Food packers lift long, easily bruised goods such as cucumbers, filled rolls and soft packs off a belt. Widths change from batch to batch, and rigid jaws mark the goods. They need a soft pneumatic gripper that closes on the goods from both long sides, carried by a delta, SCARA or collaborative robot. It meets juice all day and is washed down after each shift.

The robot's adapter exists. Its flat underside is 63 mm across. Centred on it are two M5 screws 12 mm apart and, on the line at right angles, two 4 mm air openings 15 mm apart. One opening works the grip. The other serves an optional suction cup, whose M5 stem screws in under the gripper's middle. The valves stay off the arm.

We are a small robot-tool workshop. There is tooling money for one production mould, and one fitter with hand tools.

| Need | Target or limit |
|---|---|
| Volume | 150 a year |
| Payload, hanging at rest at 1.2 bar, friction 0.8 | 1.2 kg |
| Width of goods | 40 to 110 mm |
| Reach below the gripper's body | at least 55 mm |
| Size at rest, across × along × high | at most 105 × 115 × 100 mm |
| Mass | at most 350 g |
| Air supply | −0.3 to 1 bar, 1.2 bar at most |
| Full grip after the valve opens | within 0.15 s |
| Life at 1 bar | 10 million grips |
| Food contact | Regulation (EC) 1935/2004 |
| Changing a worn gripping element | 5 min on the bench, one hand tool |
| Cost of parts and labour | at most €300 |

The designer's answer:

**What the goods ask for**

The payload weighs 1.2 × 9.81 = 11.8 N. At friction 0.8, on upright pads, the squeezes of all the fingers must add up to 11.8 / 0.8 = 14.7 N.

Goods run from 40 to 110 mm. I set the vented fingers 67 mm apart at their last pads. Each of these pads then travels 13.5 mm inward under pressure and 21.5 mm outward under vacuum, so both halves of the air supply do work.

**How many fingers, and how they stand**

I estimate that a finger of the size that fits here squeezes with 2.0 N at 1 bar and 2.6 N at 1.2 bar, at its last pad.

| Choice | Taken | Alternative, and why it loses |
|---|---|---|
| Fingers | six, in two rows of three | Four hold 4 × 2.6 × 0.8 = 8.3 N, or 0.85 kg. Eight hold more, but need a third more finger units and fitting time against the €300 |
| Stance | splayed 15° outward | Upright fingers with the same 67 mm put the base's edge 33.5 + 11.1 + 12.6 = 57.2 mm from the middle: 114 mm across, over the 105 |
| Base | laser-sintered PA12 | Aluminium is about 2.7 times as dense. A base estimated at 87 g would gain some 150 g and take 300 g to 450 g. A mould would use up the tooling money for 150 pieces a year |
| Air to the fingers | ways inside the base | Six hoses and fittings trap juice and add fitting work |
| Finger's root | clamped by one screw | A glued root can't be changed on the bench |

The fingers stand 39 mm apart along a row. This leaves about 14 mm between the base's lobes for washing.

**A finger that bends in one plane**

The finger is a silicone bellows, closed at the tip. Its back has six folds, 8.7 mm apart, which open under pressure. The gripping face is straight and thick and hardly lengthens, so the finger curls toward the goods. Vacuum closes the folds and swings it out.

- The wall is 1.1 mm over the folds and 3.4 mm behind the ribs. Grooves thin that wall to 1.8 mm between the ribs, so the face can still bend.
- The folds' crests fall from 19.4 to 12.2 mm deep. The pad's force has less lever nearer the tip, so less chamber is needed there.
- Seven pads, 16.4 mm wide, stand 1.6 mm proud and carry the grip.
- The tip is a 3.8 mm blade that slips down beside the goods.
- The chamber's front corners are about R3, because the strain gathers there.

There is no motor, reducer or bearing: the chamber drives and the silicone flexes. I count the bend as two hinges, one for the upper three folds and one for the lower three.

| Hinge | Lever to the last pad | Needed at 14.7 / 6 = 2.45 N | Given at 1 bar, 2.0 N | Given at 1.2 bar, 2.6 N |
|---|---|---|---|---|
| Upper | 53.6 mm | 0.131 N m | 0.107 N m | 0.139 N m |
| Lower | 27.5 mm | 0.067 N m | 0.055 N m | 0.071 N m |

The margin at 1.2 bar is thin. If force only rises in step with pressure, 1.2 bar gives 2.4 N and falls just short.

**Holding a soft root airtight**

The finger ends in a D-shaped collar, so it enters its socket only with the ribs facing the middle. A stainless insert sits inside the collar, under an inward lip. One M3 screw from above draws the insert up until its tongue stops in a pocket in the base. The lip, 3 mm thick with its bead, is then squeezed by 0.6 mm, or 20%, whatever the torque. Two flats on the tongue stop it turning with the screw.

At 1.2 bar the air pushes down over the lip's 17 mm sealing circle with at most 0.12 × 227 = 27 N. The screw at 0.25 N m clamps with about 0.25 / (0.2 × 0.003) = 417 N, which seats the tongue when new. The locking patch takes part of that torque, the squeezed lip pushes back and the PA12 under the head creeps; the clamp that remains must be measured, and the torque set by it.

An O-ring on the tongue keeps air from the screw. A band round the collar, squeezed 0.35 mm, shuts the socket's mouth against juice.

**Six fingers from one port**

A 4.5 mm gallery runs along each row from the rear face. Cross ducts of 4 mm join the galleries to a well above each socket, and two 2.2 mm holes in each insert lead on into the finger. The galleries are straight so that a rod clears their powder; the ducts end in open wells, where an air jet blows through. Two glued stoppers then close the galleries.

Six chambers of an estimated 6.5 ml hold 39 ml. Filling them in 0.1 s through the 4 mm port takes 39 000 / 0.1 / 12.6 mm², about 31 m/s, which the port passes easily. The hose and valve aren't in this sum; their bore, length and flow must be worked out too.

The second port leads by its own 3 mm duct to the suction cup's thread, plugged when unused.

**A face for the flat adapter**

The adapter is wide enough to cover the middle finger screws. The boss therefore stands highest: 0.2 mm above the lobes and 0.5 mm above the screw heads. Its two M5 inserts have flush heads, so the adapter bears on metal. An O-ring seals each port, and a larger one round the rim keeps wash water out.

**Pieces at 150 grippers a year**

| Piece | Number | Material | Process, and what it asks |
|---|---|---|---|
| Base | 1 | PA12 | Laser-sintered on end, so the flat sealing faces stand upright without layer steps; smoothed, pores sealed, food-safe coat |
| Gallery stopper | 2 | PA12 | Sintered with the base, outer face painted |
| Finger | 6 | silicone, 60 Shore A | Pressed in a split tool round a core. 900 a year earn the one mould; ribs and grooves run along its opening direction |
| Root insert | 6 | stainless 316 | Turned from bar; tongue, thread and air holes milled in one set-up |
| Finger screw, M3×10 flanged | 6 | stainless | Bought, with locking patch and sealing coat |
| M5 heat-set inserts | 3 | stainless | Bought |
| O-rings: 4×1.5, 5×1.5, 27×1.5 | 6, 2, 1 | silicone | Bought |
| Plug and washer | 1 each | stainless, nylon | Bought |

**Assembly and finger change**

1. Clear the base and glue in the stoppers.
2. Melt in the accessory insert and fit its washer and plug; melt in the two mounting inserts.
3. Push an insert through each finger's wetted lip and lay the O-ring on its tongue.
4. Push each finger unit into its socket and tighten its screw from above.
5. Fit the three O-rings on the boss.

To change a finger, take the gripper off the adapter, which hides the middle screws, undo one screw with a 2 mm key and swap the finger unit.

**Check against the brief**

| Target | Verdict |
|---|---|
| 1.2 kg payload | **Missed on narrow goods.** At 40 mm a finger gives about 1.8 N at 1 bar, so some 2.16 N at 1.2 bar: 2.16 × 0.8 × 6 = 10.4 N, or 1.06 kg. **Missed from 67 mm up too:** the unbent finger's pads face 15° downward, so 6 × 2.6 × (0.8 × cos 15° − sin 15°) = 8.0 N, or 0.82 kg, and wider goods tilt them further, to an estimated 45° at 110 mm, where friction 0.8 holds nothing. The lower folds or the last pads must be reshaped so that these pads stand upright or face upward from 67 to 110 mm. For narrow goods the finger and its chamber must become wider, to give 2.45 / 2.16 = 1.13 times the force; trial fingers have to show the width, and the corners' strain with it, before the mould is cut |
| 40 to 110 mm | Opening: to be tested; −0.3 bar should part the last pads by about 125 mm. Hold on the widest goods: missed, as above |
| Reach 55 mm | Met at rest: 63 mm below the lobes' lowest edge. **Missed on the widest goods:** opened to 110 mm, the tips swing up by an estimated 10 mm, which leaves 53 mm. The blade must grow below the last pad by more than the missing 2 mm, as it hangs aslant when open; the trial fingers give the length, and the height has 11 mm to spare |
| 105 × 115 × 100 mm | Met: 92 × 104 × 89 mm |
| 350 g | Met on an estimate of 300 g; to be weighed |
| Air supply | To be tested for leaks and strength at 1.2 bar |
| Grip in 0.15 s | To be tested; estimated 0.05 s to touch and 0.05 s more to full pressure |
| 10 million grips | To be tested; the chamber's front corners stretch by an estimated 40%, near silicone's fatigue limit. If they tear early, the corners must become rounder |
| Food contact | To be tested, the base's coat above all |
| Juice and washdown | Not shown: the gap under the adapter narrows to 0.5 mm over the middle screws and can hold juice. The boss must grow taller, or the gripper come off for washing |
| Easily bruised goods | To be tried on the goods: one pad may press with 2.6 / (16.4 × 3.4) = 0.05 N/mm². If it marks them, the pads must become larger |
| Adapter and suction cup | Met: M5 at 12 mm, ports at 15 mm, M5 underneath |
| Finger change | One tool: met once the gripper is off its adapter, whose M5 screws need a larger key. 5 min: to be tested |
| €300 | Not costed; one mould for six like fingers, no base mould and bought seals serve it. Quotes for the pieces and the fitting time are still needed |
| 150 a year | Met in the choice of processes |

The model doesn't yet have the wider fingers and chambers or the longer blades called for above; it still shows the narrower and shorter ones. Nor does it have the reshaped folds or pads, or a taller boss.

I accept these trade-offs:

- Thinner walls would squeeze harder but tire sooner at the corners.
- An arm that accelerates upward at 1 g halves the payload. Goods could fly off, so the robot's program must cap the acceleration to suit the load, sideways too.
- Wide goods are held by the fingertips only.
- Venting the air drops the load, so the valve box must hold pressure in an emergency stop and when power or supply air fails.

design.py (build123d, millimetres) builds the pieces and their assembly, and ends with product, the parts list, where each made piece names the folder of its shop programs. Its other words: bodies: what moves as one, the first standing still; joins: how the copies of a body hold; joints: a tree, each at 0 in the pose drawn; flexible: thin and springy; order: each copy with the way it comes from, and how far; show: about six seconds of the product at work; stands: false if it is held, hung or bolted down; mounted: what a wall, door or bench holds; flexes: a piece that bends as the hinge; part_of: the larger machine; limbs: a latch, tab or flap that bends as part of its piece; carries: the load of its use; yearly: how many are made in a year; spec: the ratings, loads, sizes and flows of such a product; drives: what moves each axis; tools: tool points with their payload.

FILE: design.py
"""Six-finger soft pneumatic parallel gripper: a laser-sintered base with its air galleries, and two rows of three silicone bellows fingers."""
import functools
import math
from bisect import bisect
from itertools import accumulate

from build123d import *


# Layout. A finger's frame lies in the mouth of its socket: z up the screw, x toward the finger's back.
SPLAY = 15
FINGER_DISTANCE, FINGER_PITCH = 67, 39
ROWS = (-FINGER_PITCH, 0, FINGER_PITCH)
SIDES = (0, 180)
MOUTH_Z = 66.5

# Finger
FINGER_LENGTH, FINGER_WIDTH = 66.5, 19
FACE_X, FACE_EDGE_R = -9.5, 1  # the gripping face
ROOT_DEPTH, ROOT_R, ROOT_FLARE, ROOT_FLARE_LENGTH = 19, 3, 0.7, 3.5
FIRST_FOLD, FOLD_PITCH = 9, 8.7
FOLDS = [  # from the gripping face: depth at the valley above the fold, its radius, depth at the crest, its radius
    (13.2, 1.0, 19.4, 3.0),
    (12.8, 1.0, 18.7, 3.0),
    (12.0, 1.0, 17.7, 3.0),
    (10.4, 1.2, 16.4, 2.8),
    (9.0, 1.4, 14.6, 2.5),
    (7.6, 1.5, 12.2, 2.5),
]
BLADE, BLADE_START, BLADE_BLEND_R = 3.8, 62.5, 7
TIP_LAND, TIP_BACK_R, TIP_CORNER_R = 1, 1.5, 2
BACK_FULLNESS, BLADE_FULLNESS = 2.35, 4.5  # 2 is an ellipse, more is squarer
RIBS, RIB_PITCH, FIRST_PAD = 7, 8.3, 6.7
PAD_LENGTH, PAD_WIDTH, PAD_HEIGHT, PAD_R = 3.4, 16.4, 1.6, 0.4
GROOVE_R, GROOVE_DEPTH, GROOVE_ABOVE_PAD, GROOVE_LIP_R = 1.8, 1.6, 2.1, 0.7
WALL, FACE_WALL = 1.1, 3.4  # silicone of 60 Shore A: even all over the folds, thick behind the ribs
CHAMBER_FLAT, CHAMBER_END_FLAT = 10.4, 7.4  # width of that wall's flat; beside it, corners of about R3 spread the strain
CHAMBER_END, CHAMBER_END_R = 56, 0.8
COLLAR_R, COLLAR_WIDTH, COLLAR_CORNER_R, COLLAR_START = 10.2, 21, 2, 0.2
BAND_SQUEEZE, BAND_HEIGHT, BAND_RAMP = 0.35, 1.2, 1.5  # a band round the collar shuts the socket's mouth against juice and wash water
LIP, LIP_SQUEEZE = 3, 0.6  # the collar's inward lip with its bead is the gasket
BEAD_D, BEAD_WIDTH, BEAD_HEIGHT = 17, 1.6, 0.8

# Base
LOBE_HEIGHT, LOBE_WIDTH, LOBE_CORNER_R = 20, 26.5, 3.5
LOBE_FACE_X, LOBE_NOSE_X, LOBE_NOSE_R = -12.5, 0.4, 12.2
NOTCH_X, NOTCH_R = -3.5, 3
SPINE_LENGTH, SPINE_BOTTOM, SPINE_TOP = 94, 67.5, 82.3
CREASE_R, TOP_EDGE_R, BOTTOM_EDGE_R, BLEND_R = 4, 2.2, 0.8, 1.8
BOSS_D, BOSS_TOP, BOSS_BLEND_R = 29.5, 88.8, 3.5
PORT_X, PORT_D, MOUNT_Y = 7.5, 4, 6
SOCKET_DEPTH, SOCKET_PLAY, SOCKET_LEAD = 10.5, 0.2, 0.4
PLENUM_D, PLENUM_HEIGHT, KEY_DEPTH = 13.8, 4, 2  # an open well over each socket, and in its ceiling the pocket that keys the root insert
GALLERY_D, GALLERY_X, GALLERY_Z = 4.5, 9, 77.4  # one along each row, straight from the rear face
DUCT_D, DUCT_Z, DUCT_END_X = 4, 78.2, 21.5  # straight across, into the wells
CUP_DUCT_D, CUP_PORT_DEPTH = 3, 3
STOPPER_D, STOPPER_LENGTH, GLUE_GAP = 5.4, 4.5, 0.1  # closes a gallery once it is rodded clear
LEAD_IN = 0.3

# Root insert
INSERT_D, INSERT_HEIGHT, INSERT_R = 18, 7.7, 0.5
NOSE_LENGTH, NOSE_ANGLE = 2.4, 30  # the cone that opens the finger's lip
INSERT_BORE, INSERT_BORE_DEPTH = 13.6, 4
SPIGOT_D, SPIGOT_HEIGHT = 15, 2
TONGUE_D, TONGUE_FLATS = 11, 8.6  # grip for fitting it, and key against turning with the screw
AIR_HOLE_D, AIR_HOLE_X = 2.2, 5.55
THREAD_PITCH, THREAD_DEPTH, THREAD_MOUTH_D = 0.5, 6.2, 3.2  # M3
TAP_DRILL, TAP_DRILL_DEPTH, TAP_DRILL_POINT = 2.5, 8, 0.75

# Headed heat-set inserts, M5: the head stops on a shoulder, flush, so that what is screwed on bears on the metal
SET_THREAD, SET_PITCH, SET_MOUTH_D = 5, 0.8, 5.6
SET_HEAD_D, SET_HEAD, SET_HEAD_PLAY = 7.5, 0.8, 0.1
SET_KNURL_D, SET_HOLE_D, SET_WELL = 7.1, 6.4, 1.2  # the knurl melts 0.35 into the wall; a well under the insert takes the melt
SET_BAND_D, SET_NECK_D, SET_PILOT_D = 6.5, 5.9, 6.3  # under the knurl, between its bands, and at the end that enters cold
MOUNT_INSERT, CUP_INSERT = 9.5, 5.8  # lengths: for the robot's flange adapter, and for a spacer or suction cup

# Button heads: thread, length, head diameter, head height, key; and the finger screw's flange: diameter, thickness
FINGER_SCREW, FINGER_SCREW_FLANGE = (3, 10, 5.7, 2.2, 2), (6.9, 0.6)
PLUG = (SET_THREAD, 6, 9.5, 2.75, 3)
PLUG_WASHER = (5.3, 10, 1)  # bore, outside, thickness; it covers the insert and the base round it
SCREW_D, SCREW_HOLE = FINGER_SCREW[0], 3.4

# O-rings: bore, cord; their seats: diameter, depth
RIM_RING, RIM_SEAT = (27, 1.5), (27.4, 1.2)
PORT_RING, PORT_SEAT = (5, 1.5), (7.9, 1.2)
SCREW_RING, SCREW_SEAT = (4, 1.5), (7, 1.15)  # in the root insert's tongue: it keeps the air from the screw

# Motion and ratings
BEND_X, BEND_Z, CURL_Z = -2, FOLD_PITCH / 2 - FIRST_FOLD, -FIRST_FOLD - 2.5 * FOLD_PITCH
BEND_RANGE, CURL_RANGE = [-50, 20], [-30, 30]  # from level tips under vacuum to the tips meeting
WORKING_BAR, MOST_BAR = 1, 1.2
PAD_FORCE = 2  # N at the last pad of an unbent finger at 1 bar; 2.6 at 1.2 bar, and 1.8 when it has bent to goods of 40 mm
GRIP_SECONDS = 0.05  # until the fingers touch the goods; full pressure follows in as long again
PAYLOAD = 1.2

SIN, COS = math.sin(math.radians(SPLAY)), math.cos(math.radians(SPLAY))
LAST_FOLD = FIRST_FOLD + (len(FOLDS) - 1) * FOLD_PITCH
PADS = [FIRST_PAD + k * RIB_PITCH for k in range(RIBS)]
SHOULDER_Z = SOCKET_DEPTH - LIP + LIP_SQUEEZE
TONGUE_TOP = SOCKET_DEPTH + PLENUM_HEIGHT + KEY_DEPTH - SHOULDER_Z
THREAD_TOP = TONGUE_TOP - SCREW_SEAT[1]
NOSE_D = INSERT_D - 2 * NOSE_LENGTH * math.tan(math.radians(NOSE_ANGLE))
COLLAR_TOP = SOCKET_DEPTH + LIP_SQUEEZE - BEAD_HEIGHT
MOUTH_X = FINGER_DISTANCE / 2 - (FACE_X - PAD_HEIGHT) * COS - PADS[-1] * SIN
ROW = Pos(MOUTH_X, 0, MOUTH_Z) * Rot(0, -SPLAY, 0)
SOCKETS = [Rot(0, 0, side) * Pos(0, y, 0) * ROW for side in SIDES for y in ROWS]
UNDERSIDE = Pos(0, 0, SPINE_BOTTOM) * Rot(180, 0, 0)
PORTS = [(-PORT_X, 0), (PORT_X, 0)]  # fingers, suction cup
MOUNTS = [(0, -MOUNT_Y), (0, MOUNT_Y)]
GALLERY_MOUTHS = [Pos(side * GALLERY_X, SPINE_LENGTH / 2, GALLERY_Z) * Rot(-90, 0, 0) for side in (-1, 1)]
UP, DOWN = (Align.CENTER, Align.CENTER, Align.MIN), (Align.CENTER, Align.CENTER, Align.MAX)


def d_outline(nose_x, nose_r, face_x, width, corner_r):
    """The D of a finger's root: a flat face, two sides that lean in, and a round nose."""
    reach = math.hypot(face_x - nose_x, width / 2)
    turn = math.atan2(width / 2, face_x - nose_x) - math.acos(nose_r / reach)
    x, y = nose_x + nose_r * math.cos(turn), nose_r * math.sin(turn)
    with BuildSketch() as outline:
        with BuildLine():
            Polyline((x, y), (face_x, width / 2), (face_x, -width / 2), (x, -y))
            ThreePointArc((x, -y), (nose_x + nose_r, 0), (x, y))
        make_face()
        fillet(outline.vertices().group_by(Axis.X)[0], corner_r)
    return outline.sketch


def collar_outline(more=0):
    """The collar's D, or one that much larger all round"""
    return d_outline(0, COLLAR_R + more, -COLLAR_R - more, COLLAR_WIDTH + 2 * more, COLLAR_CORNER_R + more)


def fold_arcs(wall=0):
    """Root, valleys, crests and the blend into the blade as (way down, depth of the centre, radius; negative in a valley); with a wall, those of the air chamber."""
    arcs = [(0, ROOT_DEPTH - ROOT_R, ROOT_R - wall)]
    for k, (valley, valley_r, crest, crest_r) in enumerate(FOLDS):
        way = FIRST_FOLD + k * FOLD_PITCH
        arcs += [(way - FOLD_PITCH / 2, valley + valley_r, -valley_r - wall), (way, crest - crest_r, crest_r - wall)]
    return [*arcs, (BLADE_START, BLADE + BLADE_BLEND_R, -BLADE_BLEND_R - wall)]


def fold_line(arcs):
    """The line of the finger's back as (way down, depth): the arcs, joined by tangents."""
    slopes = [math.atan2(d - b, c - a) + math.asin((q - r) / math.hypot(c - a, d - b)) for (a, b, r), (c, d, q) in zip(arcs, arcs[1:])]
    line = []
    for (way, depth, r), start, end in zip(arcs, [0, *slopes], [*slopes, 0]):
        turns = [start + (end - start) * k / 24 for k in range(25)]
        line += [(way - r * math.sin(t), depth + r * math.cos(t)) for t in turns]
    return line


def evenly(rows, count=None):
    """Rows at even steps along the line through the given ones: that many steps, or steps of a millimetre."""
    run = [0, *accumulate(math.dist(a[:3], b[:3]) for a, b in zip(rows, rows[1:]))]
    count, out = count or round(run[-1]), []
    for k in range(count):
        s = run[-1] * k / count
        i = bisect(run, s) - 1
        out.append([a + (b - a) * (s - run[i]) / (run[i + 1] - run[i]) for a, b in zip(rows[i], rows[i + 1])])
    return [*out, rows[-1]]


def ease(value, start, end):
    """From 0 at start to 1 at end, without a kink."""
    t = min(max((value - start) / (end - start), 0), 1)
    return t * t * (3 - 2 * t)


def arch_radius(turn, depth, half, fullness):
    return (abs(math.cos(turn) / depth) ** fullness + abs(math.sin(turn) / half) ** fullness) ** (-1 / fullness)


def half_width(way):
    return FINGER_WIDTH / 2 + ROOT_FLARE * ease(way, ROOT_FLARE_LENGTH, -1)


def section(z, face, back, half, fullness, edge_r):
    """A cut across the finger: the flat gripping face, its two rounded edges, and the arched back."""
    x = face + edge_r
    turns = [math.pi * (k / 13 - 0.5) for k in range(14)]
    scales = [arch_radius(t, 1, 1, fullness) for t in turns]
    arch = [Vector(x + (back - x) * s * math.cos(t), half * s * math.sin(t), z) for t, s in zip(turns, scales)]
    ways = [Vector(way * (back - x) * math.pi / 13, 0, 0) for way in (1, -1)]
    near, far = Vector(face, edge_r - half, z), Vector(face, half - edge_r, z)
    return Face(Wire([
        Edge.make_spline(arch, ways, parameters=list(range(14)), scale=False),
        Edge.make_tangent_arc(arch[-1], (-1, 0, 0), far),
        Edge.make_line(far, near),
        Edge.make_tangent_arc(near, (0, -1, 0), arch[0]),
    ]))


def skin_sections():
    """From inside the collar over the six folds to the blade's rounded end."""
    rows = [(way, depth, half_width(way), 0) for way, depth in [(-1, ROOT_DEPTH), *fold_line(fold_arcs())]]
    for turn in (math.pi / 2 * k / 12 for k in range(13)):
        way, drop = FINGER_LENGTH - TIP_CORNER_R * (1 - math.sin(turn)), 1 - math.cos(turn)
        rows.append((way, BLADE - TIP_BACK_R * drop, FINGER_WIDTH / 2 - TIP_CORNER_R * drop, (BLADE - TIP_BACK_R - TIP_LAND) * drop))
    sections = []
    for way, depth, half, lift in evenly(rows):
        fullness = BACK_FULLNESS + (BLADE_FULLNESS - BACK_FULLNESS) * ease(way, LAST_FOLD, BLADE_START)
        sections.append(section(-way, FACE_X + lift, FACE_X + depth, half, fullness, min(FACE_EDGE_R, (depth - lift) / 3)))
    return sections


def chamber_section(skin, way, more):
    """A cut across the air chamber: it keeps its wall, and so much more, from the folds above and below it"""
    wall, face, near = WALL + more, FACE_X + FACE_WALL + more, []
    for turn in (math.pi * k / 40 for k in range(41)):
        w, inset = way + wall * math.cos(turn), wall * math.sin(turn)
        i = bisect(skin, (w,))
        (a, b), (c, d) = skin[i - 1], skin[i]
        near.append((b + (d - b) * (w - a) / (c - a) - FACE_EDGE_R - inset, half_width(w) - inset))
    turns = [math.radians(k) for k in range(91)]
    radii = [min(arch_radius(t, depth, half, BACK_FULLNESS) for depth, half in near) for t in turns]
    arch = [(FACE_X + FACE_EDGE_R + r * math.cos(t), r * math.sin(t), -way) for t, r in zip(turns, radii)]
    # The corner is the largest circle that starts at the flat's edge and stays inside the arch
    edge = (CHAMBER_FLAT + (CHAMBER_END_FLAT - CHAMBER_FLAT) * way / CHAMBER_END) / 2 - more
    r, last = min((((x - face) ** 2 + (y - edge) ** 2) / (2 * (x - face)), k) for k, (x, y, _) in enumerate(arch) if x > face)
    start = math.atan2(arch[last][1] - edge, arch[last][0] - face - r)
    corner = [(face + r * (1 + math.cos(t)), edge + r * math.sin(t), -way) for t in (start + (math.pi - start) * k / 24 for k in range(25))]
    side = evenly(arch[:last] + corner, 10)
    points = [*[(x, -y, z) for x, y, z in side[:0:-1]], *side]
    step = math.dist(side[-1], side[-2])
    return Face(Wire([
        Edge.make_spline(points, [Vector(0, -step, 0)] * 2, parameters=list(range(len(points))), scale=False),
        Edge.make_line(points[-1], points[0]),
    ]))


def chamber_sections():
    """The air chamber follows the folds and ends, rounded, in the last one"""
    skin = [(-ROOT_FLARE_LENGTH, ROOT_DEPTH), *fold_line(fold_arcs())]
    crown = evenly([(-1, ROOT_DEPTH - WALL), *fold_line(fold_arcs(WALL))])
    rows = [(way, 0) for way, _ in crown if way < CHAMBER_END - 1.2 * CHAMBER_END_R]
    rows += [(CHAMBER_END - CHAMBER_END_R * (1 - math.sin(t)), CHAMBER_END_R * (1 - math.cos(t))) for t in (0.2, 0.7, 1.2)]
    return [chamber_section(skin, way, more) for way, more in rows]


@functools.cache
def finger_body():
    """The finger's outside."""
    band = SOCKET_PLAY + BAND_SQUEEZE
    with BuildPart() as collar:  # with its band and its sealing bead
        for z, more in ((0, band), (BAND_HEIGHT, band), (BAND_HEIGHT + BAND_RAMP, 0), (COLLAR_TOP - COLLAR_START, 0)):
            with BuildSketch(Plane.XY.offset(COLLAR_START + z)):
                add(collar_outline(more))
        loft(ruled=True)
        chamfer(collar.faces().sort_by(Axis.Z)[-1].edges(), SOCKET_LEAD)
        with BuildSketch(Plane.XZ):
            with Locations((BEAD_D / 2, COLLAR_TOP)):
                RectangleRounded(BEAD_WIDTH, 2 * BEAD_HEIGHT, BEAD_HEIGHT / 2)
        revolve()
    with BuildPart() as body:
        loft(skin_sections())
        add(collar.part)
        # Grooves with rounded lips part the gripping face into ribs, each with a raised pad
        with BuildSketch(Plane.XZ) as grooves:
            with Locations([(FACE_X + GROOVE_DEPTH, GROOVE_ABOVE_PAD - way) for way in PADS]):
                SlotOverall(3 * GROOVE_R, 2 * GROOVE_R, align=(Align.MAX, Align.CENTER))
            with Locations((FACE_X - GROOVE_LIP_R / 4, -1)):
                Rectangle(3 * GROOVE_R, FINGER_LENGTH, align=Align.MAX)
            fillet(grooves.vertices().group_by(Axis.X)[1].sort_by(Axis.Y)[1:-1], GROOVE_LIP_R)
        extrude(amount=FINGER_WIDTH, both=True, mode=Mode.SUBTRACT)
        with BuildSketch(Plane.XZ):
            with Locations([(FACE_X - PAD_HEIGHT, -way) for way in PADS]):
                RectangleRounded(PAD_HEIGHT + 2 * PAD_R, PAD_LENGTH, PAD_R, align=(Align.MIN, Align.MAX))
        extrude(amount=PAD_WIDTH / 2, both=True)
    return body.part


def insert_body():
    """The root insert below its shoulder, with its conical nose; the finger's pocket has the same shape"""
    with BuildPart() as body:
        with BuildSketch(Plane.XZ) as outline:
            Polygon((0, 0), (0, -INSERT_HEIGHT), (NOSE_D / 2, -INSERT_HEIGHT), (INSERT_D / 2, NOSE_LENGTH - INSERT_HEIGHT), (INSERT_D / 2, 0), align=None)
            fillet([v for v in outline.vertices() if v.X > 1], INSERT_R)
        revolve()
    return body.part


@functools.cache
def finger_room():
    """The air chamber, the pocket of the root insert, and the opening in the lip, which the bead's flank makes a funnel"""
    pocket = insert_body()
    with BuildPart() as room:
        loft(chamber_sections())
        with Locations((0, 0, SHOULDER_Z)):
            add(pocket)
            Cylinder(SPIGOT_D / 2, LIP, align=UP)
    return room.part


def make_finger():
    body, room = finger_body(), finger_room()
    with BuildPart() as finger:
        add(body)
        add(room, mode=Mode.SUBTRACT)
    return finger.part


def base_skin():
    """Two combs of three lobes, the spine between them, and the boss."""
    with BuildSketch() as comb:
        with Locations([(0, y) for y in ROWS]):
            add(d_outline(LOBE_NOSE_X, LOBE_NOSE_R, LOBE_FACE_X, LOBE_WIDTH, LOBE_CORNER_R))
        with Locations((LOBE_FACE_X, 0)):
            Rectangle(NOTCH_X - LOBE_FACE_X, 2 * FINGER_PITCH, align=(Align.MIN, Align.CENTER))
        fillet([v for v in comb.vertices() if math.isclose(v.X, NOTCH_X)], NOTCH_R)
    eave = (ROW * Pos(LOBE_HEIGHT, 0, LOBE_HEIGHT)).position
    crease_x = eave.X - (eave.Z - SPINE_TOP) * COS / SIN
    with BuildPart() as base:
        with BuildSketch(*[Plane(Rot(0, 0, side) * ROW) for side in SIDES]):
            add(comb.sketch)
        extrude(amount=1.5 * LOBE_HEIGHT)
        fillet([e for f in base.faces() if f.normal_at().Z < -0.9 for e in f.edges()], BOTTOM_EDGE_R)
        with BuildSketch(Plane.YZ):
            with Locations((0, SPINE_BOTTOM)):
                RectangleRounded(SPINE_LENGTH, LOBE_HEIGHT, BOTTOM_EDGE_R, align=(Align.CENTER, Align.MIN))
        extrude(amount=MOUTH_X + LOBE_FACE_X + 1, both=True)
        fillet([e for f in base.faces() for w in f.inner_wires() for e in w.edges()], BLEND_R)
        # The top is level along the spine and rises with the lobes
        with BuildSketch(Plane.XZ) as above:
            half = [(crease_x, SPINE_TOP), (eave.X, eave.Z), (eave.X, eave.Z + LOBE_HEIGHT)]
            Polygon(*half, *[(-x, z) for x, z in reversed(half)], align=None)
            fillet(above.vertices().group_by(Axis.Y)[0], CREASE_R)
        extrude(amount=SPINE_LENGTH, both=True, mode=Mode.SUBTRACT)
        fillet([e for f in base.faces() if f.normal_at().Z > 0.9 for e in f.edges() if e.length < 2 * FINGER_PITCH], TOP_EDGE_R)
        with Locations((0, 0, BOSS_TOP)):
            Cylinder(BOSS_D / 2, BOSS_TOP - GALLERY_Z, align=DOWN)
        fillet([e for e in base.edges(Select.NEW) if (e @ 0.5).Z < SPINE_TOP + 1], BOSS_BLEND_R)
    return base.part


def duct(start, end, d):
    """A straight air way"""
    run = Vector(end) - Vector(start)
    with BuildPart() as air:
        with BuildSketch(Plane(origin=start, z_dir=run)):
            Circle(d / 2)
        extrude(amount=run.length)
    return air.part


def tongue_outline(more=0):
    """The root insert's tongue, round with two flats, or a pocket that much larger"""
    with BuildSketch() as outline:
        Circle(TONGUE_D / 2 + more)
        Rectangle(TONGUE_FLATS + 2 * more, 2 * TONGUE_D, mode=Mode.INTERSECT)
    return outline.sketch


def socket_room():
    """A finger's socket and the pocket for the insert's tongue, each with its lead-in, the well between them, and the screw hole"""
    collar, key = collar_outline(SOCKET_PLAY), tongue_outline(SOCKET_PLAY)
    with BuildPart() as room:
        for outline, z, depth in ((collar, 0, SOCKET_DEPTH), (key, SOCKET_DEPTH + PLENUM_HEIGHT, KEY_DEPTH)):
            with BuildSketch(Plane.XY.offset(z)):
                add(outline)
            extrude(amount=depth)
            with BuildSketch(Plane.XY.offset(z + SOCKET_LEAD)):
                add(outline)
            extrude(amount=-2 * SOCKET_LEAD, taper=-45)
        with Locations((0, 0, SOCKET_DEPTH)):
            Cylinder(PLENUM_D / 2, PLENUM_HEIGHT, align=UP)
            Cylinder(SCREW_HOLE / 2, LOBE_HEIGHT - SOCKET_DEPTH + 1, align=UP)
    return room.part


def insert_seat(length):
    """For a heat-set insert: the recess of its head, a lead-in, and its hole"""
    with BuildPart() as seat:
        Cylinder(SET_HEAD_D / 2 + SET_HEAD_PLAY, SET_HEAD, align=DOWN)
        Cylinder(SET_HOLE_D / 2, length + SET_WELL, align=DOWN)
        with Locations((0, 0, -SET_HEAD)):
            Cone(SET_HOLE_D / 2, SET_HOLE_D / 2 + LEAD_IN, LEAD_IN, align=DOWN)
    return seat.part


def make_base():
    skin, socket, mount_seat, cup_seat = base_skin(), socket_room(), insert_seat(MOUNT_INSERT), insert_seat(CUP_INSERT)
    # Every air way is straight and open at both ends, so that a rod and an air jet clear its powder
    air_ways = [
        *[duct((side * GALLERY_X, SPINE_LENGTH / 2, GALLERY_Z), (side * GALLERY_X, ROWS[0], GALLERY_Z), GALLERY_D) for side in (1, -1)],
        *[duct((-DUCT_END_X, y, DUCT_Z), (DUCT_END_X, y, DUCT_Z), DUCT_D) for y in (ROWS[0], ROWS[-1])],  # from well to well, through both galleries
        *[duct((side * GALLERY_X, 0, DUCT_Z), (side * DUCT_END_X, 0, DUCT_Z), DUCT_D) for side in (1, -1)],  # to the middle wells
        duct((*PORTS[0], BOSS_TOP), (*PORTS[0], GALLERY_Z), PORT_D),  # from the finger port into its gallery
        duct((*PORTS[1], BOSS_TOP), (*PORTS[1], BOSS_TOP - CUP_PORT_DEPTH - 1), PORT_D),
        duct((*PORTS[1], BOSS_TOP - CUP_PORT_DEPTH), (0, 0, SPINE_BOTTOM + CUP_INSERT), CUP_DUCT_D),  # from the cup port to the accessory thread
    ]
    with BuildPart() as base:
        add(skin)
        with Locations(SOCKETS):
            add(socket, mode=Mode.SUBTRACT)
        for air in air_ways:
            add(air, mode=Mode.SUBTRACT)
        # Seats in the boss: adapter seal, port seals, mounting inserts
        with BuildSketch(Plane.XY.offset(BOSS_TOP)):
            Circle(BOSS_D / 2 + 1)
            Circle(RIM_SEAT[0] / 2, mode=Mode.SUBTRACT)
        extrude(amount=-RIM_SEAT[1], mode=Mode.SUBTRACT)
        with Locations([(*port, BOSS_TOP) for port in PORTS]):
            Hole(PORT_SEAT[0] / 2, PORT_SEAT[1])
        with Locations([(*mount, BOSS_TOP) for mount in MOUNTS]):
            add(mount_seat, mode=Mode.SUBTRACT)
        # Seats of the accessory insert and the gallery stoppers
        with Locations(UNDERSIDE):
            add(cup_seat, mode=Mode.SUBTRACT)
        with Locations(GALLERY_MOUTHS):
            Hole(STOPPER_D / 2 + GLUE_GAP, STOPPER_LENGTH)
    return base.part


def make_gallery_stopper():
    """Glued in flush with the rear face, against the shoulder of its seat"""
    with BuildPart() as stopper:
        Cylinder(STOPPER_D / 2, STOPPER_LENGTH, align=DOWN)
        chamfer(stopper.edges().sort_by(Axis.Z)[0], LEAD_IN)
    return stopper.part


def make_root_insert():
    """A cup that backs the collar from inside; its shoulder at z = 0 presses the lip until the tongue stops in its pocket"""
    body, tongue = insert_body(), tongue_outline()
    with BuildPart() as insert:
        add(body)
        Cylinder(SPIGOT_D / 2, SPIGOT_HEIGHT, align=UP)
        with BuildSketch():
            add(tongue)
        extrude(amount=TONGUE_TOP)
        chamfer(insert.faces().sort_by(Axis.Z)[-1].edges(), LEAD_IN)
        with Locations((0, 0, -INSERT_HEIGHT)):
            Cylinder(INSERT_BORE / 2, INSERT_BORE_DEPTH, align=UP, mode=Mode.SUBTRACT)
        with Locations((0, 0, TONGUE_TOP)):
            Hole(SCREW_SEAT[0] / 2, SCREW_SEAT[1])
        with Locations((0, 0, THREAD_TOP)):
            CounterSinkHole(SCREW_D / 2, THREAD_MOUTH_D / 2, THREAD_DEPTH, counter_sink_angle=90)
            Hole(TAP_DRILL / 2, TAP_DRILL_DEPTH)
        with Locations((0, 0, THREAD_TOP - TAP_DRILL_DEPTH)):
            Cone(0, TAP_DRILL / 2, TAP_DRILL_POINT, align=DOWN, mode=Mode.SUBTRACT)
        with PolarLocations(AIR_HOLE_X, 2):
            Hole(AIR_HOLE_D / 2)
    return insert.part


def button_screw(d, length, head_d, head_height, key, flange=None):
    crown, rim, tip = (0.6 * key, head_height), (head_d / 2, flange[1] if flange else 0.15 * head_height), 0.12 * d
    with BuildPart() as screw:
        with BuildSketch(Plane.XZ) as outline:
            with BuildLine():
                Polyline(crown, (0, head_height), (0, -length), (d / 2 - tip, -length), (d / 2, tip - length), (d / 2, 0), (head_d / 2, 0), rim)
                RadiusArc(rim, crown, -0.55 * head_d)
            make_face()
            if flange:
                Rectangle(flange[0] / 2, flange[1], align=Align.MIN)
                fillet(outline.vertices().group_by(Axis.X)[-1].sort_by(Axis.Y)[-1], flange[1] / 2)
        revolve()
        with BuildSketch(Plane.XY.offset(head_height)):
            RegularPolygon(key / 2, 6, major_radius=False)
        extrude(amount=-0.65 * head_height, mode=Mode.SUBTRACT)
    return screw.part


def washer(bore, outside, thickness):
    with BuildPart() as ring:
        Cylinder(outside / 2, thickness, align=UP)
        Hole(bore / 2)
    return ring.part


def o_ring(bore, cord):
    with BuildPart() as ring:
        Torus((bore + cord) / 2, cord / 2)
    return ring.part


def heat_set_insert(length):
    """A head, two knurled bands with a neck behind each, and a pilot. Like a thread, the knurl's teeth aren't drawn"""
    bands = [(SET_BAND_D, 0.35), (SET_NECK_D, 0.1), (SET_BAND_D, 0.3), (SET_NECK_D, 0.1), (SET_PILOT_D, 0.15)]
    with BuildPart() as insert:
        Cylinder(SET_HEAD_D / 2, SET_HEAD, align=DOWN)
        for (d, share), end in zip(bands, accumulate(share for _, share in bands)):
            with Locations((0, 0, -end * length)):
                Cylinder(d / 2, share * length, align=UP)
        CounterSinkHole(SET_THREAD / 2, SET_MOUTH_D / 2, counter_sink_angle=60)
    return insert.part


if __name__ == "__main__":
    base, stopper, finger, insert = make_base(), make_gallery_stopper(), make_finger(), make_root_insert()
    screw, plug, plug_washer = button_screw(*FINGER_SCREW, FINGER_SCREW_FLANGE), button_screw(*PLUG), washer(*PLUG_WASHER)
    rim_ring, port_ring, screw_ring = o_ring(*RIM_RING), o_ring(*PORT_RING), o_ring(*SCREW_RING)
    mount_insert, cup_insert = heat_set_insert(MOUNT_INSERT), heat_set_insert(CUP_INSERT)
    assembly = Compound(children=[
        Location() * base,  # Base-1
        *[place * stopper for place in GALLERY_MOUTHS],  # Gallery stopper
        *[place * finger for place in SOCKETS],  # Finger
        *[place * Pos(0, 0, SHOULDER_Z) * insert for place in SOCKETS],  # Root insert
        *[place * Pos(0, 0, SHOULDER_Z + THREAD_TOP + SCREW_RING[1] / 2) * screw_ring for place in SOCKETS],  # Screw seal
        *[place * Pos(0, 0, LOBE_HEIGHT) * screw for place in SOCKETS],  # Finger screw
        *[Pos(*mount, BOSS_TOP) * mount_insert for mount in MOUNTS],  # Mounting insert
        *[Pos(*port, BOSS_TOP - PORT_SEAT[1] + PORT_RING[1] / 2) * port_ring for port in PORTS],  # Port seal
        Pos(0, 0, BOSS_TOP - RIM_SEAT[1] + RIM_RING[1] / 2) * rim_ring,  # Adapter seal-1
        UNDERSIDE * cup_insert,  # Accessory insert-1
        UNDERSIDE * plug_washer,  # Plug washer-1
        UNDERSIDE * Pos(0, 0, PLUG_WASHER[2]) * plug,  # Blanking plug-1
    ])

NUMBERS = range(1, len(SOCKETS) + 1)
STAINLESS = {"material": "stainless steel 316", "finish": "stainless steel"}
BASE_LOOK = {"material": "PA12", "finish": "#787772 paint"}
GREY_SILICONE = {"material": "silicone", "finish": "#6c6c69 plastic"}


def at(place, x, y, z):
    return [round(v, 3) for v in (place * Pos(x, y, z)).position]


def toward(place, x, y, z):
    return [round(v, 4) for v in (place * Pos(x, y, z)).position - place.position]


def thread(male, d, pitch, top, length):
    return [{"male": male, "d": d, "pitch": pitch, "from": [0, 0, top], "to": [0, 0, top - length]}]


def set_insert(length):
    return {"bought": f"headed heat-set insert M{SET_THREAD}x{length}, stainless, knurled {SET_KNURL_D} for a hole of {SET_HOLE_D}",
            **STAINLESS, "threads": thread(False, SET_THREAD, SET_PITCH, 0, length)}


def air_drive(joint, by, z, span):
    """The force that the air gives at the last pad, as a moment about the fold at z."""
    rated = PAD_FORCE * (PADS[-1] + PAD_LENGTH / 2 + z) / 1000
    return {"joint": joint, "by": by, "rated": round(rated, 3), "peak": round(rated * MOST_BAR / WORKING_BAR, 3), "speed": span[1] / GRIP_SECONDS}


def fingers_to(bend, curl, seconds):
    return {"move": {f"{name} {n}": angle for name, angle in (("bend", bend), ("curl", curl)) for n in NUMBERS}, "seconds": seconds}


product = {
    "name": "Six-finger soft pneumatic parallel gripper",
    "yearly": 150,
    "pieces": {
        "Base": {"folder": "base", **BASE_LOOK},
        "Gallery stopper": {"folder": "gallery_stopper", **BASE_LOOK},
        "Finger": {"folder": "finger", "material": "silicone", "finish": "#1c5f80 plastic", "flexible": True},
        "Root insert": {"folder": "root_insert", **STAINLESS, "threads": thread(False, SCREW_D, THREAD_PITCH, THREAD_TOP, THREAD_DEPTH)},
        "Screw seal": {"bought": "ORING 4x1.5", **GREY_SILICONE},
        "Finger screw": {"bought": "flanged button head screw M3x10, A4, with a locking patch and a sealing coat under its head",
                         **STAINLESS, "threads": thread(True, SCREW_D, THREAD_PITCH, 0, FINGER_SCREW[1])},
        "Mounting insert": {**set_insert(MOUNT_INSERT), "finish": "blackened steel", "inside": "stainless steel"},
        "Port seal": {"bought": "ORING 5x1.5", **GREY_SILICONE},
        "Adapter seal": {"bought": "ORING 27x1.5", **GREY_SILICONE},
        "Accessory insert": set_insert(CUP_INSERT),
        "Plug washer": {"bought": "NYLON M5"},
        "Blanking plug": {"bought": "ISO7380 M5x6", **STAINLESS},
    },
    "bodies": {"base": ["Base-1"], **{f"finger {n}": [f"Finger-{n}"] for n in NUMBERS}},
    # The stoppers take food-safe epoxy. The threaded inserts are melted in, and the boss's O-rings hold by their own stretch or squeeze
    "joins": [
        *[[f"Gallery stopper-{n}", "Base-1", "glue"] for n in (1, 2)],
        *[[f"{piece}-{n}", "Base-1", "press"] for piece in ("Mounting insert", "Port seal") for n in (1, 2)],
        ["Accessory insert-1", "Base-1", "press"],
        ["Adapter seal-1", "Base-1", "press"],
    ],
    # Pressure is plus, vacuum minus. A finger bends along its whole length: its upper three folds count as the bend, the lower three as the curl
    "joints": [
        {"name": f"bend {n}", "type": "hinge", "on": "base", "moves": f"finger {n}", "flexes": f"Finger-{n}",
         "at": at(place, BEND_X, 0, BEND_Z), "axis": toward(place, 0, 1, 0), "range": BEND_RANGE}
        for n, place in zip(NUMBERS, SOCKETS)
    ],
    "limbs": [
        {"name": f"curl {n}", "of": f"Finger-{n}", "box": [[-FINGER_WIDTH, -FINGER_WIDTH, -FINGER_LENGTH - 1], [FINGER_WIDTH, FINGER_WIDTH, CURL_Z]],
         "at": at(place, BEND_X, 0, CURL_Z), "axis": toward(place, 0, 1, 0), "range": CURL_RANGE}
        for n, place in zip(NUMBERS, SOCKETS)
    ],
    # Supply: air at -0.3 to 1 bar (-0.5 to 1.2 at most) from a valve box outside. The first port feeds all fingers, the second the accessory thread. There are no electrics.
    # Each finger's own chamber is its drive, and one valve moves all twelve hinges together
    "drives": [
        *[air_drive(f"bend {n}", [f"Root insert-{n}", f"Finger-{n}"], BEND_Z, BEND_RANGE) for n in NUMBERS],
        *[air_drive(f"curl {n}", [f"Finger-{n}", f"curl {n}"], CURL_Z, CURL_RANGE) for n in NUMBERS],
    ],
    # The tool point lies midway between the last pads; "carries" hangs its load on the fingers
    "tools": [{"on": "Base-1", "at": [0, 0, at(ROW, FACE_X - PAD_HEIGHT, 0, -PADS[-1] - PAD_LENGTH / 2)[2]], "payload_kg": PAYLOAD}],
    # Each insert is held by its tongue, flats parallel to the ribs, and pushed through the wetted lip while a nest holds the collar.
    # The finger screws take 0.25 N m, the plug 0.5 N m with thread lock approved for food, and the adapter's two M5 screws 1.5 N m.
    "order": [
        {"put": ["Base-1"]},
        {"put": ["Gallery stopper-1", "Gallery stopper-2"], "from": [0, 1, 0], "travel": 15},
        {"put": ["Accessory insert-1"], "from": [0, 0, -1], "travel": 20},
        {"put": ["Plug washer-1"], "from": [0, 0, -1], "travel": 20},
        {"put": ["Blanking plug-1"], "from": [0, 0, -1], "travel": 20},
        {"put": ["Mounting insert-1", "Mounting insert-2"], "from": [0, 0, 1], "travel": 20},
        *[step for n, place in zip(NUMBERS, SOCKETS) for step in (
            {"group": f"finger unit {n}", "steps": [
                {"put": [f"Finger-{n}"]},
                {"put": [f"Root insert-{n}"], "from": toward(place, 0, 0, 1), "travel": 20},
                {"put": [f"Screw seal-{n}"], "from": toward(place, 0, 0, 1), "travel": 10},
            ]},
            {"put": [f"@finger unit {n}"], "from": toward(place, 0, 0, -1), "travel": 25},
            {"put": [f"Finger screw-{n}"], "from": toward(place, 0, 0, 1), "travel": 20},
        )],
        {"put": ["Port seal-1", "Port seal-2", "Adapter seal-1"], "from": [0, 0, 1], "travel": 10},
    ],
    "show": [
        fingers_to(BEND_RANGE[0], CURL_RANGE[0], 1.3),  # vacuum: spread over the goods
        fingers_to(8, 12, 1.2),  # pressure: grip at 40 mm
        fingers_to(8, 12, 0.6),
        fingers_to(-24, -15, 0.9),  # let go, and clear 120 mm
        fingers_to(BEND_RANGE[1], CURL_RANGE[1], 1.2),  # empty, the tips meet
        fingers_to(0, 0, 0.8),  # vented
    ],
    "carries": [{"on": [f"Finger-{n}" for n in NUMBERS], "newtons": round(PAYLOAD * 9.81)}],
    "stands": False,
    "mounted": ["Base-1"],
    "part_of": "pick-and-place robot with its flange adapter",
    "spec": {
        "grams": 300,
        "mates": [["Mounting insert-1", "M5"], ["Mounting insert-2", "M5"], ["Accessory insert-1", "M5"]],
        "loads": [{"in": "Base-1", "bar": MOST_BAR}, {"in": "Finger-1", "bar": MOST_BAR}],
        "flows": [
            *[{"of": "air", "bar": WORKING_BAR, "in": [*PORTS[0], BOSS_TOP - 1], "out": at(place, BEND_X, 0, -LAST_FOLD), "bore": 2} for place in SOCKETS],
            {"of": "air", "bar": WORKING_BAR, "in": [*PORTS[1], BOSS_TOP - 1], "out": [0, 0, SPINE_BOTTOM + CUP_INSERT + SET_WELL / 2], "bore": 2.5},
        ],
    },
}
